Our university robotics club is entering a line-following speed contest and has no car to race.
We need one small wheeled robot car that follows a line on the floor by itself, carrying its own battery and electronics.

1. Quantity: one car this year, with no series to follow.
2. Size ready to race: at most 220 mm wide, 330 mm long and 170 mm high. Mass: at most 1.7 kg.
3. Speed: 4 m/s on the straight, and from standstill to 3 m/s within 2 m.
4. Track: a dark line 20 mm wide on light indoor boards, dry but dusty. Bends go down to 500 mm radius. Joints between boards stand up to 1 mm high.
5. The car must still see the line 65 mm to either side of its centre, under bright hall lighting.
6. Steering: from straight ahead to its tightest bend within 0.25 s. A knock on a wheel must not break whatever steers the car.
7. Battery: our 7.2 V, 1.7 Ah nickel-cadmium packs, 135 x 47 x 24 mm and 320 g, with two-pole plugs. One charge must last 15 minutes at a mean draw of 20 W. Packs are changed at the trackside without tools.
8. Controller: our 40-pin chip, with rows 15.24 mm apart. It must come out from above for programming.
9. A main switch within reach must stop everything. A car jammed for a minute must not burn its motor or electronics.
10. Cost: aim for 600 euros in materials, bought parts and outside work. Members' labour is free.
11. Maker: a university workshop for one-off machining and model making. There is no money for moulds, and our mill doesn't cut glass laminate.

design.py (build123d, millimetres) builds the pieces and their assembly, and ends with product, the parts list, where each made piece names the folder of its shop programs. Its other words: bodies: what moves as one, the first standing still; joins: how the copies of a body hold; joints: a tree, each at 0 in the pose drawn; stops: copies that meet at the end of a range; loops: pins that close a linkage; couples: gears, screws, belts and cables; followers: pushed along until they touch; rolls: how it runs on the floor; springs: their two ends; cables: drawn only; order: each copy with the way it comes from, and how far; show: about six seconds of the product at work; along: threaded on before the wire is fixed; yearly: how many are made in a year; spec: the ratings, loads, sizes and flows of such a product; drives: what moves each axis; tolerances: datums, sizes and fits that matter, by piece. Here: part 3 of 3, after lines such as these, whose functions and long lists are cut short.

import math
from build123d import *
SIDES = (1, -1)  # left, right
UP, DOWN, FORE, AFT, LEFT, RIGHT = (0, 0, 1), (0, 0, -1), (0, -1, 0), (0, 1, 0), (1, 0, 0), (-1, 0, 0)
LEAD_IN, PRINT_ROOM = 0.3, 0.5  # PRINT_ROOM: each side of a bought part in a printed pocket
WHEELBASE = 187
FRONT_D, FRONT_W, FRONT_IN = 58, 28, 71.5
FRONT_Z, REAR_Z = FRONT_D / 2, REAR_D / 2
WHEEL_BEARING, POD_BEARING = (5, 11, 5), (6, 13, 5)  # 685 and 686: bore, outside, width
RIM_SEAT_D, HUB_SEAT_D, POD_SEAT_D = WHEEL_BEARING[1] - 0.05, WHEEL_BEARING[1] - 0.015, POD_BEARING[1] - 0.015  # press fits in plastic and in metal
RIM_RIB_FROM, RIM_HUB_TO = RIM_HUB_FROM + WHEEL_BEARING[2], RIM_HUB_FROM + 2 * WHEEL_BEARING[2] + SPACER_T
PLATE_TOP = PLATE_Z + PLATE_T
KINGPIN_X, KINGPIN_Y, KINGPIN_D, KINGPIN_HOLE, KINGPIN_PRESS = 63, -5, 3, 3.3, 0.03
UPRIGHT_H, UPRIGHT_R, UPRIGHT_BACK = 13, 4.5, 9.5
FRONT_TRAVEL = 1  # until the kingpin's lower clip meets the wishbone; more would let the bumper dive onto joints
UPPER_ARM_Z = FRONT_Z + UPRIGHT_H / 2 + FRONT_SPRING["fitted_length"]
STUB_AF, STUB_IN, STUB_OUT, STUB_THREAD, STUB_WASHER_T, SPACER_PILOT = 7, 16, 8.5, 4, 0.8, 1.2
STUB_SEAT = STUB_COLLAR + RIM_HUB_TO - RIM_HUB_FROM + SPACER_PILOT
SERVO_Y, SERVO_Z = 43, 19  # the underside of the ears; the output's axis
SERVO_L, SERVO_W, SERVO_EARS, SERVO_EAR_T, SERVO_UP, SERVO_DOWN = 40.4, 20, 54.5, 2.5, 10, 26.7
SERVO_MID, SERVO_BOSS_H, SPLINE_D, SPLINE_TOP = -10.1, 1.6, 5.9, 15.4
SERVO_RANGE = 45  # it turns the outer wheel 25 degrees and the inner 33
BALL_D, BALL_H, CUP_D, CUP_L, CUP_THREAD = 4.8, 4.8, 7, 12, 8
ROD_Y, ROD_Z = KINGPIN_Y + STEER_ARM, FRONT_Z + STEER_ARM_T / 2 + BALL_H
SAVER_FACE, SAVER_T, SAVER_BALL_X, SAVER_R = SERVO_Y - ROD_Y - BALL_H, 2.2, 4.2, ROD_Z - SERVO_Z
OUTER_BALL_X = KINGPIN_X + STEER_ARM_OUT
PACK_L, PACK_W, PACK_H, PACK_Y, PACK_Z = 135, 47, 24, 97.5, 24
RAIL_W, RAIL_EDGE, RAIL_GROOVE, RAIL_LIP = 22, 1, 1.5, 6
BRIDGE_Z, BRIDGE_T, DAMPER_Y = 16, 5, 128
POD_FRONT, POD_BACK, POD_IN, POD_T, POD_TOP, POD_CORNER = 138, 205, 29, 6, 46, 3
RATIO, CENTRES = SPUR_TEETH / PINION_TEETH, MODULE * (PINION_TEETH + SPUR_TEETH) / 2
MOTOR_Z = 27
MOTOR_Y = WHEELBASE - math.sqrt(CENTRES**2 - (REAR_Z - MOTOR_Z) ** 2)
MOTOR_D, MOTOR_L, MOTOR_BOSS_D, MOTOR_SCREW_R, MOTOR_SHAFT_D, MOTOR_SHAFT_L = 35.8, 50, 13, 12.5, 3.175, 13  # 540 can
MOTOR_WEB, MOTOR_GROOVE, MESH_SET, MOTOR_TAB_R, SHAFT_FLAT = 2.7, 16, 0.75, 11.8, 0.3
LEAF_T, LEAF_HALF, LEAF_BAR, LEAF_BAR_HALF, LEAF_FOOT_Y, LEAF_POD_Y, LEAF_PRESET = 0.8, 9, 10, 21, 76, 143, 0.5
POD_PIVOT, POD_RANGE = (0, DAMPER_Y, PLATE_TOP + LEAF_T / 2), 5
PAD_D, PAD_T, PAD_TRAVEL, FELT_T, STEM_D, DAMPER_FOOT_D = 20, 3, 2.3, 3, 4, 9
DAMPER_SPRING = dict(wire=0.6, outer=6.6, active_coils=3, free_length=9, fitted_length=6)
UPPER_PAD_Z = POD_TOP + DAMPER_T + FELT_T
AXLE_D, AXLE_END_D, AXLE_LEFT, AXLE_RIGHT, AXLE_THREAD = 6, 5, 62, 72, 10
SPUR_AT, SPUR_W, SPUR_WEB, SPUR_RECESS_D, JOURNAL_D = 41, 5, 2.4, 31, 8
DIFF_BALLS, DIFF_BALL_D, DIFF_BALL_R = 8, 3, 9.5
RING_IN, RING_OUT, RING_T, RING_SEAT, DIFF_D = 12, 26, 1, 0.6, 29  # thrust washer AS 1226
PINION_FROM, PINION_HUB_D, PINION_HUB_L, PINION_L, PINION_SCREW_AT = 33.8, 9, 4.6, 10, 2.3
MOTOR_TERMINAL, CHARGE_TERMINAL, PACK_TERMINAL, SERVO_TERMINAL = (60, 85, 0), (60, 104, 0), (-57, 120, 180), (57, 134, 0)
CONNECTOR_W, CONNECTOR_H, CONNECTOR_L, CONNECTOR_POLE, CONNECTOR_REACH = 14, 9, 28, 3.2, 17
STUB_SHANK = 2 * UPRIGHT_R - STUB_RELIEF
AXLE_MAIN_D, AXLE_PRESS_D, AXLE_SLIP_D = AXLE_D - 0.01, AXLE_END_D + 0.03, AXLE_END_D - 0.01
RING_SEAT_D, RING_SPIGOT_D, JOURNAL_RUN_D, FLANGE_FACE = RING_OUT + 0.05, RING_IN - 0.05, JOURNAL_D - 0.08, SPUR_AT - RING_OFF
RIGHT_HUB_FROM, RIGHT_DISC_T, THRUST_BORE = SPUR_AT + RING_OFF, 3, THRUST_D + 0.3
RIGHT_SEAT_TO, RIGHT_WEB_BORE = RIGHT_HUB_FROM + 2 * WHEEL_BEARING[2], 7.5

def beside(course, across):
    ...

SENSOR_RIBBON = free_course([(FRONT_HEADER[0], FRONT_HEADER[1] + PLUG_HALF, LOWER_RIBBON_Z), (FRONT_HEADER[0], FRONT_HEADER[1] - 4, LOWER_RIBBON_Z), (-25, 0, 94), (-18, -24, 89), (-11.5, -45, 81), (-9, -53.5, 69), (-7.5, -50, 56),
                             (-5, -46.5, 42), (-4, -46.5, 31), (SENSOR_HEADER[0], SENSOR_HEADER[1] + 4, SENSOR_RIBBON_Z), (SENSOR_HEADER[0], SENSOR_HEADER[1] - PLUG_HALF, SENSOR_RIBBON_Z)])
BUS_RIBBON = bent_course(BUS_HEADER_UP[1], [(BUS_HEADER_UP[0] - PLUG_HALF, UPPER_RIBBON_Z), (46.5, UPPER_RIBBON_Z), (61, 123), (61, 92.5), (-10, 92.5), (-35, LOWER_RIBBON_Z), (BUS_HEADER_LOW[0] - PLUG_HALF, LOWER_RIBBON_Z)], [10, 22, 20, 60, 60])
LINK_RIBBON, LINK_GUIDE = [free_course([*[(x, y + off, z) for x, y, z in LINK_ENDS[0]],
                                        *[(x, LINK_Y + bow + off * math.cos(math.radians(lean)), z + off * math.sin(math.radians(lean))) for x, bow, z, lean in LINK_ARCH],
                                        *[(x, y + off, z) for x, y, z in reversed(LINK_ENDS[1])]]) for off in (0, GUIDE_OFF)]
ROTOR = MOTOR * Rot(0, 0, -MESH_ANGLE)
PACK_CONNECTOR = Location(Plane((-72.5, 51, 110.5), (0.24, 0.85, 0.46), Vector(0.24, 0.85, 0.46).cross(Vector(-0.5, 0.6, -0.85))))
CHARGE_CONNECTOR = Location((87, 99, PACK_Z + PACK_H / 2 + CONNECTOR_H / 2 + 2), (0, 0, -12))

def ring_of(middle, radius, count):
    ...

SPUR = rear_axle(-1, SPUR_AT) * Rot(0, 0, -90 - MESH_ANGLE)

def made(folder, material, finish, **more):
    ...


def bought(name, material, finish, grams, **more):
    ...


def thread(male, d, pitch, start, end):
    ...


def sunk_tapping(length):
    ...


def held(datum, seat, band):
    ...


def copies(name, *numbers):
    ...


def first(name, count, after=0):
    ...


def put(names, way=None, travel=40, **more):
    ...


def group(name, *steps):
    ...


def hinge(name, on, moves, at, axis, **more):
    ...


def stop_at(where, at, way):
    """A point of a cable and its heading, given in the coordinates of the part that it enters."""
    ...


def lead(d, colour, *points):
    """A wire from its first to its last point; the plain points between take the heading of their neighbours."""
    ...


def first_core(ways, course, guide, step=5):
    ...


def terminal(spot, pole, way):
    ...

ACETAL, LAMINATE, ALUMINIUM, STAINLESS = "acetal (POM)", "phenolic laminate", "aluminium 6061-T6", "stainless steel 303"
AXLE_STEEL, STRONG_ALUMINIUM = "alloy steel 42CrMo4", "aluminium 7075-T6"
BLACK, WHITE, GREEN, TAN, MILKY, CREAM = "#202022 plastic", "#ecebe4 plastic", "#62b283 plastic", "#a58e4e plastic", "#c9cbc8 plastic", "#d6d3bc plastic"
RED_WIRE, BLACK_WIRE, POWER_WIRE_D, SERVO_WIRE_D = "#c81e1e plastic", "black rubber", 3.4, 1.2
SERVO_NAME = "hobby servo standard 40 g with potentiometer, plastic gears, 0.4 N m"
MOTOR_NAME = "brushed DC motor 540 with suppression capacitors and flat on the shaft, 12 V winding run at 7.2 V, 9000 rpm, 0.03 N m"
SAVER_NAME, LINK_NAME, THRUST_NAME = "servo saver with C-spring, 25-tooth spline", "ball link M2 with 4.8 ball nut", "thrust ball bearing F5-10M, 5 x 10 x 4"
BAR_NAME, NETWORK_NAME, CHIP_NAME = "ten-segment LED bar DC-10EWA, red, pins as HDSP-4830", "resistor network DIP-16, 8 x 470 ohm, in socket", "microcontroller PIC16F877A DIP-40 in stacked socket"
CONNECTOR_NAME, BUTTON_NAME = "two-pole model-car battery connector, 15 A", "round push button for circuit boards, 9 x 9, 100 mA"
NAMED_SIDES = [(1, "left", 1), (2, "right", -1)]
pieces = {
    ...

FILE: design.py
    "Upper wishbone": made("upper_wishbone", "PA12", BLACK),
    "Servo mount": made("servo_mount", "PA12", BLACK),
    "Battery cradle": made("battery_cradle", "PA12", BLACK),
    "Bumper": made("bumper", "PA12", BLACK),
    "Deck post": made("deck_post", ACETAL, BLACK),
    "Upright": made("upright", ACETAL, BLACK),
    "Kingpin": made("kingpin", STAINLESS, "stainless steel"),
    "Front spring": made("front_spring", "spring steel", "steel"),
    "Stub axle": made("stub_axle", STAINLESS, "stainless steel", threads=[thread(True, 4, 0.7, (0, 0, -STUB_IN), (0, 0, -STUB_SHANK)), thread(True, 4, 0.7, (0, 0, STUB_SEAT), (0, 0, STUB_SEAT + STUB_OUT))]),
    "Wheel spacer": made("wheel_spacer", STAINLESS, "stainless steel"),
    "Front rim": made("front_rim", "ABS", BLACK),
    "Front tyre": made("front_tyre", "foam", "#4c4d4e rubber"),
    "Rear rim": made("rear_rim", "ABS", BLACK),
    "Rear tyre": made("rear_tyre", "foam", "#4c4d4e rubber"),
    "Track rod": made("track_rod", "stainless steel 304", "stainless steel"),
    "T-plate": made("t_plate", "spring steel", "blackened steel", flexible=True),
    "Pod floor": made("pod_floor", LAMINATE, BLACK),
    "Damper plate": made("damper_plate", LAMINATE, BLACK),
    "Motor plate": made("motor_plate", ALUMINIUM, "aluminium"),
    "Bearing plate": made("bearing_plate", ALUMINIUM, "aluminium"),
    "Pinion": made("pinion", "brass C360", "brass"),
    "Spur gear": made("spur_gear", ACETAL, WHITE),
    "Rear axle": made("rear_axle", AXLE_STEEL, "blackened steel"),
    "Differential flange": made("differential_flange", STRONG_ALUMINIUM, "aluminium"),
    "Right hub": made("right_hub", ALUMINIUM, "aluminium"),
    "Left hub": made("left_hub", ALUMINIUM, "aluminium"),
    "Damper post": made("damper_post", ALUMINIUM, "aluminium"),
    "Damper pad": made("damper_pad", ACETAL, WHITE),
    "Damper felt": made("damper_felt", "felt", "grey felt"),
    "Damper spring": made("damper_spring", "spring steel", "steel"),
    "Deck": made("deck", "acrylic", "clear"),
    "Nose": made("nose", "aluminium 5052-H32", "aluminium"),
    "Light shield": made("light_shield", "aluminium 5052-H32", "aluminium"),
    "Sensor board": made("sensor_board", "FR4", TAN),
    "Lower board": made("lower_board", "FR4", TAN),
    "Upper board": made("upper_board", "FR4", TAN),
    "Chassis screw": sunk_tapping(13), "Cradle screw": sunk_tapping(9.5), "Deck screw": sunk_tapping(13), "Long deck screw": sunk_tapping(25),
    **{name: {"bought": size} for size, names in {
        "TAPPING 2.9x9.5": ["Wishbone screw", "Servo screw"], "ISO7045 M2x6": ["Ball screw, thread lock"], "ISO7045 M3x6": ["Motor screw, thread lock"], "ISO7045 M3x8": ["Pod top screw, thread lock", "Wheel screw"],
        "ISO7045 M3x10": ["Saver screw, thread lock"], "ISO7045 M3x12": ["Nose screw"], "ISO7045 M3x16": ["Tab screw", "Damper screw, thread lock"], "ROD M3x55": ["Leg rod", "Stack rod"], "ROD M3x65": ["Hanger rod"],
        "ISO10642 M3x6": ["T-plate screw, thread lock"], "ISO10642 M3x8": ["Pod floor screw, thread lock"], "ISO4026 M3x3": ["Pinion set screw, thread lock"], "ISO4026 M3x5": ["Hub set screw, thread lock"],
        "ISO4032 M3": ["T-plate nut", "Nose nut", "Hanger nut", "Leg nut", "Stack nut"], "ISO10511 M3": ["Damper nut", "Stack lock nut"], "ISO10511 M4": ["Wheel nut", "Stub nut"], "ISO7040 M5": ["Differential nut"],
        "ISO7089 M3": ["Servo washer", "Motor washer", "Damper washer"], "ISO7089 M4": ["Stub washer"], "ISO7089 M5": ["Differential washer"], "DIN137 M3": ["Wheel wave washer"], "DIN6799 2.3": ["E-clip"], "RIVET 2x2": ["Rivet"], "BALL 3": ["Differential ball"],
        "ISO2338 3x6": ["Dowel"], "BEARING 685": ["Wheel bearing inner", "Wheel bearing outer"], "BEARING 686": ["Axle bearing inner", "Axle bearing outer"]}.items() for name in names},
    "Saver washer": bought("large washer ISO 7093 M3, 3.2 x 9 x 0.8", "steel", "zinc steel", 0.35),
    "Differential ring": bought("hardened thrust washer AS 1226, 12 x 26 x 1", "bearing steel 100Cr6", "steel", 3.3),
    "Thrust bearing seat": bought(THRUST_NAME, "bearing steel 100Cr6", "steel", 0.8),
    "Thrust bearing washer": bought(THRUST_NAME, "bearing steel 100Cr6", "steel", 0.5),
    "Disc spring": bought("disc spring DIN 2093 A, 10 x 5.2 x 0.5, 325 N", "spring steel 51CrV4", "blackened steel", 0.22, flexible=True),
    "Steering servo": bought(SERVO_NAME, "PA6-GF30", BLACK, 38.8),
    "Servo output": bought(SERVO_NAME, "brass", "brass", 1.2, threads=[thread(False, 3, 0.5, (0, 0, SPLINE_TOP), (0, 0, SPLINE_TOP - 4.8))]),
    "Saver hub": bought(SAVER_NAME, "PA6", WHITE, 0.3),
    "Saver arm": bought(SAVER_NAME, "PA6", WHITE, 0.7),
    "Saver spring": bought(SAVER_NAME, "spring steel", "blackened steel", 0.8),
    "Link ball": bought(LINK_NAME, "brass", "brass", 0.6, threads=[thread(False, 2, 0.4, (0, 0, -BALL_H), (0, 0, 5 - BALL_H))]),
    "Link cup": bought(LINK_NAME, "PA6", WHITE, 0.3, threads=[thread(False, 2, 0.4, (CUP_L, 0, 0), (CUP_L - CUP_THREAD, 0, 0))]),
    "Drive motor": bought(MOTOR_NAME, "steel", "zinc steel", 158.4, threads=[thread(False, 3, 0.5, (s * MOTOR_SCREW_R, 0, 0), (s * MOTOR_SCREW_R, 0, -3)) for s in SIDES]),
    "Motor shaft": bought(MOTOR_NAME, "steel", "steel", 1.4),
    "Battery": bought("NiCd battery, six-cell stick pack 7.2 V 1.7 Ah", "steel cells in PVC sleeve", BLACK, 320),
    "Battery band": bought("releasable cable tie 4.8 x 200, nylon", "PA6", "#b4c0d0 plastic", 2, flexible=True),
    "Connector shell": bought(CONNECTOR_NAME, "PA6", MILKY, 3),
    "Connector plug": bought(CONNECTOR_NAME, "PA6", MILKY, 3),
    "Sensor header": bought("box header 2 x 8, 2.54 pitch", "PBT-GF30", BLACK, 2),
    "Sensor plug": bought("IDC plug 2 x 8", "PBT-GF30", BLACK, 2.2),
    "Sensor ribbon cable": bought("ribbon cable 16-way, 1.27 pitch, 28 AWG", "PVC", CREAM, 5, flexible=True),
    "Bus header": bought("latching header 2 x 17, 2.54 pitch", "PBT-GF30", BLACK, 7),
    "Bus plug": bought("IDC plug 2 x 17", "PBT-GF30", BLACK, 4.5),
    "Bus ribbon cable": bought("ribbon cable 34-way, 1.27 pitch, 28 AWG", "PVC", "#b6bcc8 plastic", 11, flexible=True),
    "Link header": bought("box header 2 x 10, 2.54 pitch", "PBT-GF30", BLACK, 2.4),
    "Link plug": bought("IDC plug 2 x 10", "PBT-GF30", BLACK, 2.7),
    "Link ribbon cable": bought("ribbon cable 20-way, 1.27 pitch, 28 AWG", "PVC", CREAM, 4, flexible=True),
    "LED bar": bought(BAR_NAME, "epoxy", WHITE, 2.2),
    "Rear LED bar": bought(BAR_NAME, "epoxy", WHITE, 2.2),
    "LED bar lens": bought(BAR_NAME, "epoxy", "#b02030 plastic", 0.3),
    "LED bar socket": bought("socket DIP-20", "PBT-GF30", BLACK, 1.1),
    "Network socket": bought(NETWORK_NAME, "PBT-GF30", BLACK, 0.9),
    "Resistor network": bought(NETWORK_NAME, "epoxy", "#dba04a plastic", 1),
    "Network legs": bought(NETWORK_NAME, "copper", "tin", 0.3),
    "Power terminal": bought("plug-in terminal header with coding keys, 2 poles, 5.08 pitch, 12 A", "PA6", GREEN, 1),
    "Power plug": bought("plug-in screw terminal with coding keys, 2 poles, 5.08 pitch, 12 A", "PA6", GREEN, 3.4),
    "Servo terminal": bought("plug-in terminal header, 3 poles, 5.08 pitch, 12 A", "PA6", GREEN, 1.4),
    "Servo plug": bought("plug-in screw terminal, 3 poles, 5.08 pitch, 12 A", "PA6", GREEN, 5),
    "Main switch": bought("rocker switch 21 x 15 with board pins, single pole, 20 A at 12 V DC, main switch and stop", "PA6", BLACK, 5),
    "Controller socket": bought(CHIP_NAME, "PBT-GF30", BLACK, 6),
    "Controller": bought(CHIP_NAME, "epoxy", "#303032 plastic", 5),
    "Controller legs": bought(CHIP_NAME, "copper", "tin", 1.3),
    "Green button": bought(BUTTON_NAME, "PA6", "#46a050 plastic", 1),
    "Black button": bought(BUTTON_NAME, "PA6", BLACK, 1),
    "Electrolytic capacitor": bought("electrolytic capacitor 47 uF 16 V, 5 x 11", "aluminium", "#9a9ca0 plastic", 0.4),
    "Jumper header": bought("pin header 1 x 3, 2.54 pitch", "PBT-GF30", BLACK, 0.2),
    "Jumper": bought("jumper link, 2.54 pitch", "PBT-GF30", "#b02030 plastic", 0.1),
}

bodies = {
    "frame": ["Chassis plate-1"],
    "servo saver": ["Servo output-1", "Saver hub-1", "Saver arm-1", "Saver spring-1", "Saver washer-1", "Saver screw, thread lock-1", *first("Link ball", 2), *first("Ball screw, thread lock", 2)],
    "pod": ["Pod floor-1", "Motor plate-1", "Bearing plate-1", "Damper plate-1", "Drive motor-1", *first("Pod floor screw, thread lock", 4), *first("Pod top screw, thread lock", 4), *first("Axle bearing outer", 2), *first("Motor screw, thread lock", 2), *first("Motor washer", 2),
            *first("T-plate screw, thread lock", 2, 2), *first("T-plate nut", 2, 2), *first("Dowel", 6, 2)],
    "leaf": ["T-plate-1"],
    "rotor": ["Motor shaft-1", "Pinion-1", "Pinion set screw, thread lock-1"],
    "axle": ["Rear axle-1", "Differential flange-1", "Differential ring-1", "Left hub-1", "Hub set screw, thread lock-1", "Rear rim-1", "Rear tyre-1", *first("Wheel screw", 3), *first("Wheel wave washer", 3), *first("Axle bearing inner", 2), *first("Wheel bearing inner", 2, 4),
             "Thrust bearing washer-1", *first("Disc spring", 2), "Differential washer-1", "Differential nut-1"],
    "spur": ["Spur gear-1"],
    **{f"ball {n}": [f"Differential ball-{n}"] for n in range(1, DIFF_BALLS + 1)},
    "right rear wheel": ["Right hub-1", "Differential ring-2", "Rear rim-2", "Rear tyre-2", *first("Wheel screw", 3, 3), *first("Wheel wave washer", 3, 3), *first("Wheel bearing outer", 2, 4), "Thrust bearing seat-1"],
}
AXLE_AT = (0, WHEELBASE, REAR_Z)
joints = [
    hinge("steering", "frame", "servo saver", (0, SERVO_Y - SERVO_UP, SERVO_Z), AFT, range=[-SERVO_RANGE, SERVO_RANGE]),
    hinge("pod roll", "frame", "leaf", POD_PIVOT, AFT, range=[-POD_RANGE, POD_RANGE], flexes="T-plate-1", lifted=True),
    hinge("pod pitch", "leaf", "pod", POD_PIVOT, LEFT, range=[-POD_RANGE, POD_RANGE], flexes="T-plate-1", lifted=True),
    hinge("rear axle", "pod", "spur", AXLE_AT, LEFT),  # the spur's turn is the mean of both wheels'; it rides on the axle, and the axle in the pod's bearings
    hinge("motor", "pod", "rotor", (-POD_IN, MOTOR_Y, MOTOR_Z), LEFT),
    hinge("differential", "spur", "axle", (-SPUR_AT, WHEELBASE, REAR_Z), LEFT),
    hinge("right rear wheel", "axle", "right rear wheel", (-RIGHT_HUB_FROM - WHEEL_BEARING[2], WHEELBASE, REAR_Z), LEFT),
]
couples = [{"follows": "motor", "drive": "rear axle", "ratio": -RATIO, "between": ["Pinion-1", "Spur gear-1"]}]

for n, seat in enumerate(ring_of(SPUR, DIFF_BALL_R, DIFF_BALLS), 1):
    joints.append(hinge(f"ball {n}", "spur", f"ball {n}", seat.position, Plane(seat).x_dir))
    couples.append({"follows": f"ball {n}", "drive": "differential", "ratio": -2 * DIFF_BALL_R / DIFF_BALL_D, "friction": True, "planet": True, "between": ["Differential ring-1", f"Differential ball-{n}"]})
couples.append({"follows": "right rear wheel", "drive": "differential", "ratio": -2, "friction": True, "planet": True, "between": ["Differential ring-2", "Differential ball-1"]})
springs = [{"copy": "T-plate-1", "from": ["frame", [0, LEAF_FOOT_Y, POD_PIVOT[2]]], "to": ["pod", [0, LEAF_POD_Y, POD_PIVOT[2]]]}]
loops, followers, stops, front_end = [], [], [], []
for n, pad, toward, back in ((1, "lower pad", UP, POD_TOP - FELT_T - PAD_T), (2, "upper pad", DOWN, UPPER_PAD_Z + PAD_T)):
    bodies[pad] = [f"Damper pad-{n}", f"Damper felt-{n}"]
    joints.append({"name": pad, "type": "slide", "on": "frame", "moves": pad, "at": [0, DAMPER_Y, back], "axis": list(toward), "range": [-PAD_TRAVEL, 0]})
    springs.append({"copy": f"Damper spring-{n}", "from": ["frame", [0, DAMPER_Y, back - toward[2] * DAMPER_SPRING["fitted_length"]]], "to": [pad, [0, DAMPER_Y, back]]})
    followers.append({"joint": pad, "between": [f"Damper felt-{n}", "Damper plate-1"], "toward": 1})
for n, side, s in NAMED_SIDES:
    kingpin, out = (s * KINGPIN_X, KINGPIN_Y), (s, 0, 0)
    inner_rings, outer_rings = first("Wheel bearing inner", 2, 2 * n - 2), first("Wheel bearing outer", 2, 2 * n - 2)
    bodies[f"{side} upright"] = [f"Upright-{n}", f"Kingpin-{n}", *first("E-clip", 2, 2 * n - 2), f"Stub axle-{n}", f"Stub washer-{n}", f"Stub nut-{n}", *first("Wheel spacer", 2, 2 * n - 2), f"Wheel nut-{n}",
                                 f"Link ball-{n + 2}", f"Ball screw, thread lock-{n + 2}", *inner_rings]
    bodies[f"{side} front wheel"] = [f"Front rim-{n}", f"Front tyre-{n}", *outer_rings]
    bodies[f"{side} track rod"] = [f"Track rod-{n}", *copies("Link cup", n, n + 2)]
    joints += [
        {"name": f"{side} kingpin", "type": "turn-slide", "on": "frame", "moves": f"{side} upright", "at": [*kingpin, FRONT_Z], "axis": list(UP), "range": [0, FRONT_TRAVEL]},
        hinge(f"{side} front wheel", f"{side} upright", f"{side} front wheel", (s * (FRONT_IN + RIM_HUB_TO / 2), 0, FRONT_Z), LEFT),
        {"name": f"{side} track rod", "type": "ball", "on": "servo saver", "moves": f"{side} track rod", "at": [s * SAVER_BALL_X, ROD_Y, ROD_Z], "axis": list(AFT)},
    ]
    loops.append({"between": [f"{side} track rod", f"{side} upright"], "type": "ball", "at": [s * OUTER_BALL_X, ROD_Y, ROD_Z], "axis": list(UP)})
    springs.append({"copy": f"Front spring-{n}", "from": [f"{side} upright", [*kingpin, FRONT_Z + UPRIGHT_H / 2]], "to": ["frame", [*kingpin, UPPER_ARM_Z]]})
    followers.append({"joint": f"{side} kingpin.slide", "between": [f"Upright-{n}", "Lower wishbone-1"], "toward": -1})
    stops.append({"joint": f"{side} kingpin.slide", "at": FRONT_TRAVEL, "between": [f"E-clip-{2 * n}", "Lower wishbone-1"]})
    front_end += [
        group(f"{side} upright", put(f"Upright-{n}"), put(f"Stub axle-{n}", out), put(f"Stub washer-{n}", (-s, 0, 0)), put(f"Stub nut-{n}", (-s, 0, 0))), put(f"@{side} upright", out), put(f"Front spring-{n}", out),
        group(f"{side} kingpin", put(f"Kingpin-{n}"), put(f"E-clip-{2 * n - 1}", FORE, 10)), put(f"@{side} kingpin", UP), put(f"E-clip-{2 * n}", FORE, 10),
    ]

ON_LOWER_BOARD = ["Sensor header-2", "Bus header-1", *first("Link header", 2), *first("LED bar", 2), "LED bar socket-1", *first("Network socket", 2), *first("Power terminal", 3), "Servo terminal-1", "Main switch-1"]
ON_UPPER_BOARD = ["Bus header-2", "Controller socket-1", *first("Green button", 2), *first("Black button", 2), *first("Electrolytic capacitor", 2), "Jumper header-1"]
RIBBONS = ["Sensor", "Bus", "Link"]
BARS = [[case, lens] for case, lens in zip([*first("LED bar", 2), "Rear LED bar-1"], first("LED bar lens", 3))]
joins = [
    *[[f"{end} tyre-{n}", f"{end} rim-{n}", "glue"] for end in ("Front", "Rear") for n in (1, 2)],
    *[[f"Wheel bearing outer-{n}", seat, "press"] for n, seat in enumerate(2 * ["Front rim-1"] + 2 * ["Front rim-2"] + 2 * ["Right hub-1"], 1)],
    ["Axle bearing outer-1", "Bearing plate-1", "press"], ["Axle bearing outer-2", "Motor plate-1", "press"],
    ["Differential flange-1", "Rear axle-1", "press"], ["Differential ring-1", "Differential flange-1", "glue"], ["Differential ring-2", "Right hub-1", "glue"],
    *[[f"Kingpin-{n}", f"Upright-{n}", "press"] for n in (1, 2)],
    *[[f"Dowel-{n}", plate, "press"] for n, plate in enumerate(2 * ["Chassis plate-1"] + 6 * ["Pod floor-1"], 1)],
    *[[f"Battery band-{n}", tied, "tie"] for n in (1, 2) for tied in ("Battery-1", "Battery cradle-1")],
    ["Sensor header-1", "Sensor board-1", "solder"], *[[part, "Lower board-1", "solder"] for part in ON_LOWER_BOARD], *[[part, "Upper board-1", "solder"] for part in ON_UPPER_BOARD],
    *[["Upper board-1", support, "rests"] for support in first("Stack lock nut", 4)],  # it has no nuts on top, and lifts off its four rods
    *[[*bar, "glue"] for bar in BARS],  # a bar is sold with its lens cast in
    # Plugs, the jumper and the socketed bar are held by their contact springs and come out by hand
    *[[f"{kind} plug-{n}", f"{kind} header-{n}", "press"] for kind in RIBBONS for n in (1, 2)],
    *[[f"{kind} plug-{n}", f"{kind} ribbon cable-1", "crimp"] for kind in RIBBONS for n in (1, 2)],
    *[[f"Power plug-{n}", f"Power terminal-{n}", "press"] for n in (1, 2, 3)], ["Servo plug-1", "Servo terminal-1", "press"], ["Jumper-1", "Jumper header-1", "press"],
    ["Rear LED bar-1", "LED bar socket-1", "press"],
]


def bearing(kind, n):
    return [f"{kind} bearing inner-{n}", f"{kind} bearing outer-{n}"]


def link(n):
    return [f"Link ball-{n}", f"Link cup-{n}"]


def rods(kind, count, nuts_before):
    """Each rod gets its lowest nut, and goes up through the plate."""
    return [step for n in range(1, count + 1) for step in (group(f"{kind} rod {n}", put(f"{kind} rod-{n}"), put(f"{kind} nut-{nuts_before + n}", DOWN, 10)), put(f"@{kind} rod {n}", DOWN, 70))]


order = [
    put("Chassis plate-1"), put(first("Dowel", 2), UP), put(["Lower wishbone-1", "Deck post-1"], UP), put("Bumper-1", DOWN), put(first("Chassis screw", 5), DOWN),
    put("Upper wishbone-1", UP), put(first("Wishbone screw", 2), UP), *front_end,
    group("servo", put("Servo mount-1"), put(["Steering servo-1", "Servo output-1"], DOWN), put(first("Servo washer", 4), FORE), put(first("Servo screw", 4), FORE),
          group("linkage", put(["Saver hub-1", "Saver arm-1", "Saver spring-1"]),
                *[step for n, side, s in NAMED_SIDES for step in (group(f"{side} rod", put(f"Track rod-{n}"), put(link(n), (-s, 0, 0)), put(link(n + 2), (s, 0, 0))), put(f"@{side} rod", FORE))], put(first("Ball screw, thread lock", 2), AFT)),
          put("@linkage", FORE), put("Saver washer-1", FORE), put("Saver screw, thread lock-1", FORE)),
    put("@servo", UP, 60), put(first("Chassis screw", 2, 5), DOWN), put(first("Ball screw, thread lock", 2, 2), DOWN),
    group("pod", put("Pod floor-1"), put(first("Dowel", 6, 2), UP), put("T-plate-1", UP), put(first("T-plate screw, thread lock", 2, 2), DOWN), put(first("T-plate nut", 2, 2), UP),
          group("left pod side", put("Bearing plate-1"), put(bearing("Axle", 1), LEFT)), group("right pod side", put("Motor plate-1"), put(bearing("Axle", 2), RIGHT)),
          put("@left pod side", UP), put("@right pod side", UP), put(first("Pod floor screw, thread lock", 4), DOWN),
          group("axle", put("Rear axle-1"), put("Differential flange-1", RIGHT, 50), put("Differential ring-1", RIGHT, 50)), put("@axle", RIGHT, 110), put("Left hub-1", LEFT), put("Hub set screw, thread lock-1", UP),
          put("Spur gear-1", RIGHT), put(first("Differential ball", DIFF_BALLS), RIGHT),
          group("right hub", put("Right hub-1"), put(bearing("Wheel", 6), LEFT), put(bearing("Wheel", 5), LEFT), put("Differential ring-2", LEFT)), put("@right hub", RIGHT),
          put(["Thrust bearing seat-1", "Thrust bearing washer-1"], RIGHT), put("Disc spring-1", RIGHT), put("Disc spring-2", RIGHT), put("Differential washer-1", RIGHT), put("Differential nut-1", RIGHT)),
    put("@pod", UP, 60), put(first("T-plate screw, thread lock", 2), DOWN), put(first("T-plate nut", 2), UP),
    group("cradle", put("Battery cradle-1"), put("Damper post-1", UP), put("Damper screw, thread lock-1", DOWN)), put("@cradle", UP, 60), put(first("Cradle screw", 4), DOWN),
    put("Damper spring-1", UP), put("Damper pad-1", UP), put("Damper felt-1", UP), put("Damper plate-1", UP), put(first("Pod top screw, thread lock", 4), UP),
    put("Damper felt-2", UP), put("Damper pad-2", UP), put("Damper spring-2", UP), put("Damper washer-1", UP), put("Damper nut-1", UP),
    group("motor", put(["Drive motor-1", "Motor shaft-1"]), put("Pinion-1", RIGHT), put("Pinion set screw, thread lock-1", tuple(Plane(ROTOR).x_dir))),
    put("@motor", path=[[PINION_FROM + PINION_L - POD_IN + 1, 0, 0], [0, -2.5, 0], [70, 0, 0]]), put(first("Motor washer", 2), RIGHT), put(first("Motor screw, thread lock", 2), RIGHT),
    put("Battery-1", path=[[0, 0, RAIL_LIP + PRINT_ROOM], [-PACK_L - 10, 0, 0]]), put(first("Battery band", 2), in_place="tied"),
    group("deck", put("Deck-1"), *rods("Leg", 3, 9), put(first("Leg nut", 3), UP, 60), put(first("Leg nut", 3, 3), UP),
          group("nose", put("Nose-1"), put(first("Light shield", 2), DOWN, 60), put(first("Rivet", 2), LEFT), put(first("Rivet", 2, 2), RIGHT)), put("@nose", UP, 70),
          put([*first("Tab screw", 2), "Nose screw-1"], DOWN), put(first("Nose nut", 3), UP),
          group("sensors", put("Sensor board-1"), put("Sensor header-1", UP), put("Sensor plug-1", UP), *rods("Hanger", 4, 12), put(first("Hanger nut", 4), UP, 70), put(first("Hanger nut", 4, 4), UP)),
          put("@sensors", DOWN, 80), put(first("Hanger nut", 4, 8), UP)),
    put("@deck", UP, 80), put([*first("Long deck screw", 2), *first("Deck screw", 5)], UP),
    group("lower board", put("Lower board-1"), put([part for part in ON_LOWER_BOARD if not part.startswith(("LED bar-", "Network"))], UP),
          *[put(bar, UP) for bar in BARS], *[put([f"Network socket-{n}", f"Resistor network-{n}", f"Network legs-{n}"], UP) for n in (1, 2)],
          *rods("Stack", 4, 4), put(first("Stack nut", 4), UP, 60), put(first("Stack lock nut", 4), UP)),
    put("@lower board", UP), put(first("Leg nut", 3, 6), UP), put(["Sensor plug-2", "Bus plug-1", *first("Link plug", 2)], UP),
    group("upper board", put("Upper board-1"), put([part for part in ON_UPPER_BOARD if part != "Controller socket-1"], UP), put(["Controller socket-1", "Controller-1", "Controller legs-1"], UP), put("Jumper-1", UP)),
    put("@upper board", UP), put("Bus plug-2", UP), put([f"{kind} ribbon cable-1" for kind in RIBBONS], in_place="threaded"),
    put([*first("Power plug", 2), "Servo plug-1"], LEFT), put("Power plug-3", RIGHT), put(["Connector shell-1", "Connector plug-1"], RIGHT), put("Connector shell-2", LEFT),
    *[step for n, side, s in NAMED_SIDES for step in (
        group(f"{side} front wheel", put(f"Front rim-{n}"), put(f"Front tyre-{n}", (s, 0, 0)), put(bearing("Wheel", 2 * n - 1), (-s, 0, 0)), put(f"Wheel spacer-{2 * n - 1}", (s, 0, 0)),
              put(bearing("Wheel", 2 * n), (s, 0, 0))),
        put(f"@{side} front wheel", (s, 0, 0)), put(f"Wheel spacer-{2 * n}", (s, 0, 0)), put(f"Wheel nut-{n}", (s, 0, 0)),
        group(f"{side} rear wheel", put(f"Rear rim-{n}"), put(f"Rear tyre-{n}", (s, 0, 0), 50)), put(f"@{side} rear wheel", (s, 0, 0)),
        put(first("Wheel wave washer", 3, 3 * n - 3), (s, 0, 0), 50), put(first("Wheel screw", 3, 3 * n - 3), (s, 0, 0), 50))],
]

# Supply: the pack (7.2 V, 1.7 Ah) feeds the lower board through the 15 A connector, a 12 A terminal, a slow 8 A fuse and the 20 A main switch, which is also the stop and cuts both drives.
# In all it gives 6.2 A at rated load and 10 A at most.
# 7.2 V, 8.3 A: MOSFET bridge -> 12 A terminal -> motor leads (2 x 2.5 mm2) -> drive motor, 4.8 A rated; it brakes with both leads on ground, as hard as the tyres grip (7 A).
# A shunt in each leg chops the drive at 8.3 A, where the blocked motor would take 16. Over 4.9 A for two seconds or more folds that limit back to 3.9 A, until the drive has rested.
# The charging lead lies behind the fuse. The three two-pole plugs are coded, so that each fits its own header only.
# 5 V, 1 A, own regulator: servo terminal -> three-core lead -> steering servo with its potentiometer.
# 5 V, 0.3 A: Schmitt triggers, LED bars and, through a trimmer and the sensor ribbon, twelve CNY70 floor sensors.
# 5 V, 0.05 A, made on the upper board from 7.2 V: controller and buttons. The bus ribbon carries sensor states and commands; the link ribbon takes the commands on to the power stage.
cables = [first_core(16, SENSOR_RIBBON, beside(SENSOR_RIBBON, LEFT)), first_core(34, BUS_RIBBON, beside(BUS_RIBBON, AFT)), first_core(20, LINK_RIBBON, LINK_GUIDE)]
for k, colour in ((1, RED_WIRE), (-1, BLACK_WIRE)):
    pole = k * CONNECTOR_POLE
    cables += [
        lead(POWER_WIRE_D, colour, ["frame", [-PACK_L / 2, PACK_Y - 9 + 2 * k, PACK_Z], list(RIGHT)], (-82 - 2 * k, 74, 28), (-74 - 2 * k, 55, 50), (-78 - 2 * k, 34, 70), (-80 - 2 * k, 20, 85),
             stop_at(PACK_CONNECTOR, (3 - CONNECTOR_L, pole, 0), LEFT)),
        lead(POWER_WIRE_D, colour, stop_at(PACK_CONNECTOR, (CONNECTOR_REACH - 3, pole, 0), LEFT), (-70, 86, 110 + 2 * k), (-86 - 2 * k, 107 + 2 * k, 97), terminal(PACK_TERMINAL, -k / 2, -1)),
        lead(POWER_WIRE_D, colour, terminal(CHARGE_TERMINAL, -k / 2, 1), (90 - 2 * k, 106 - 2 * k, 94), (78, 104, 106 - 2 * k), (68 - 2 * k, 84, 103 - k), (70 - 2 * k, 67, 84), (59 - 2 * k, 79, 60 - 4 * k), (52, 95 + 2 * k, 47 - 2 * k), stop_at(CHARGE_CONNECTOR, (3 - CONNECTOR_L, pole, 0), LEFT)),
        lead(POWER_WIRE_D, colour, terminal(MOTOR_TERMINAL, k / 2, 1), (88, 83 + 3 * k, 76), (74, 82 + 3 * k, 68), (57, 106, 65 + 2 * k), (54, 126, 49 + 5 * k), (47, 142, 35 + 8 * k), (37, MOTOR_Y - 2.5, MOTOR_Z + k * 11),
             ["pod", [MOTOR_L - POD_IN + 5, MOTOR_Y, MOTOR_Z + k * MOTOR_TAB_R], list(RIGHT)]),
    ]
for k, colour in ((-1, BLACK_WIRE), (0, "#702020 plastic"), (1, "#b8b8b8 plastic")):
    cables.append(lead(SERVO_WIRE_D, colour, ["frame", [SERVO_MID + SERVO_L / 2, SERVO_Y + 22.7, SERVO_Z + k * 1.3], list(LEFT)], (30, 64, 30 + k * 1.3), (44, 64, 43 + k * 1.3), (58 + k, 66, 51 + k), (70 + k, 95, 56 + k),
                       (82 + k, 120 + 2 * k, 72), terminal(SERVO_TERMINAL, k, -1)))

product = {
    "name": "4CENTO line-following race car robot",
    "yearly": 1,
    "pieces": pieces,
    "bodies": bodies,
    "joins": joins,
    "joints": joints,
    "stops": stops,
    "loops": loops,
    "springs": springs,
    "followers": followers,
    "couples": couples,
    "drives": [
        {"joint": "steering", "by": ["Steering servo-1", "Servo output-1"], "rated": 0.11, "peak": 0.33, "speed": 260},  # the 6 V servo at 5 V; rated is a third of stall
        {"joint": "rear axle", "by": ["Drive motor-1", "Motor shaft-1"], "rated": 0.12, "peak": 0.2, "speed": 9000},  # through 4.5 to 1 at 90 %; 4.8 A, and the bridge's limit of 8.3 A
    ],
    "rolls": {"along": list(FORE), "wheels": [["rear axle", "Rear tyre-1"], ["rear axle", "Rear tyre-2"], ["left front wheel", "Front tyre-1"], ["right front wheel", "Front tyre-2"]], "driven_by": "rear axle"},
    "cables": cables,
    "tolerances": {
        "Rear axle": held((AXLE_MAIN_D / 2, 0, 0), (AXLE_PRESS_D / 2, 0, FLANGE_FACE), "js5"),
        "Differential flange": held((RING_OUT / 2, 0, FLANGE_FACE), (AXLE_END_D / 2, 0, FLANGE_FACE), "H6"),
        "Right hub": held((RING_OUT / 2 - 1, 0, RIGHT_HUB_FROM), (HUB_SEAT_D / 2, 0, RIGHT_SEAT_TO - 1), "JS7"),
        "Motor plate": held((WHEELBASE, PLATE_TOP + 3, POD_T), (WHEELBASE + POD_SEAT_D / 2, REAR_Z, POD_T / 2), "JS6"),
        "Bearing plate": held((WHEELBASE, PLATE_TOP + 3, 0), (WHEELBASE + POD_SEAT_D / 2, REAR_Z, POD_T / 2), "JS6"),
    },
    "order": order,
    "show": [
        {"move": {"rear axle": 360}, "seconds": 1.2},
        {"move": {"rear axle": 720, "steering": 40}, "seconds": 1.2, "steady": True},
        {"move": {"rear axle": 1260, "steering": -40}, "seconds": 1.8, "steady": True},
        {"move": {"rear axle": 1620, "steering": 0}, "seconds": 1.2, "steady": True},
        {"move": {"rear axle": 1800}, "seconds": 0.8},
    ],
    "spec": {"grams": 1300, "size": [199, 292, 150], "volts": 7.2, "watts": 20, "run_hours": 0.25},
}
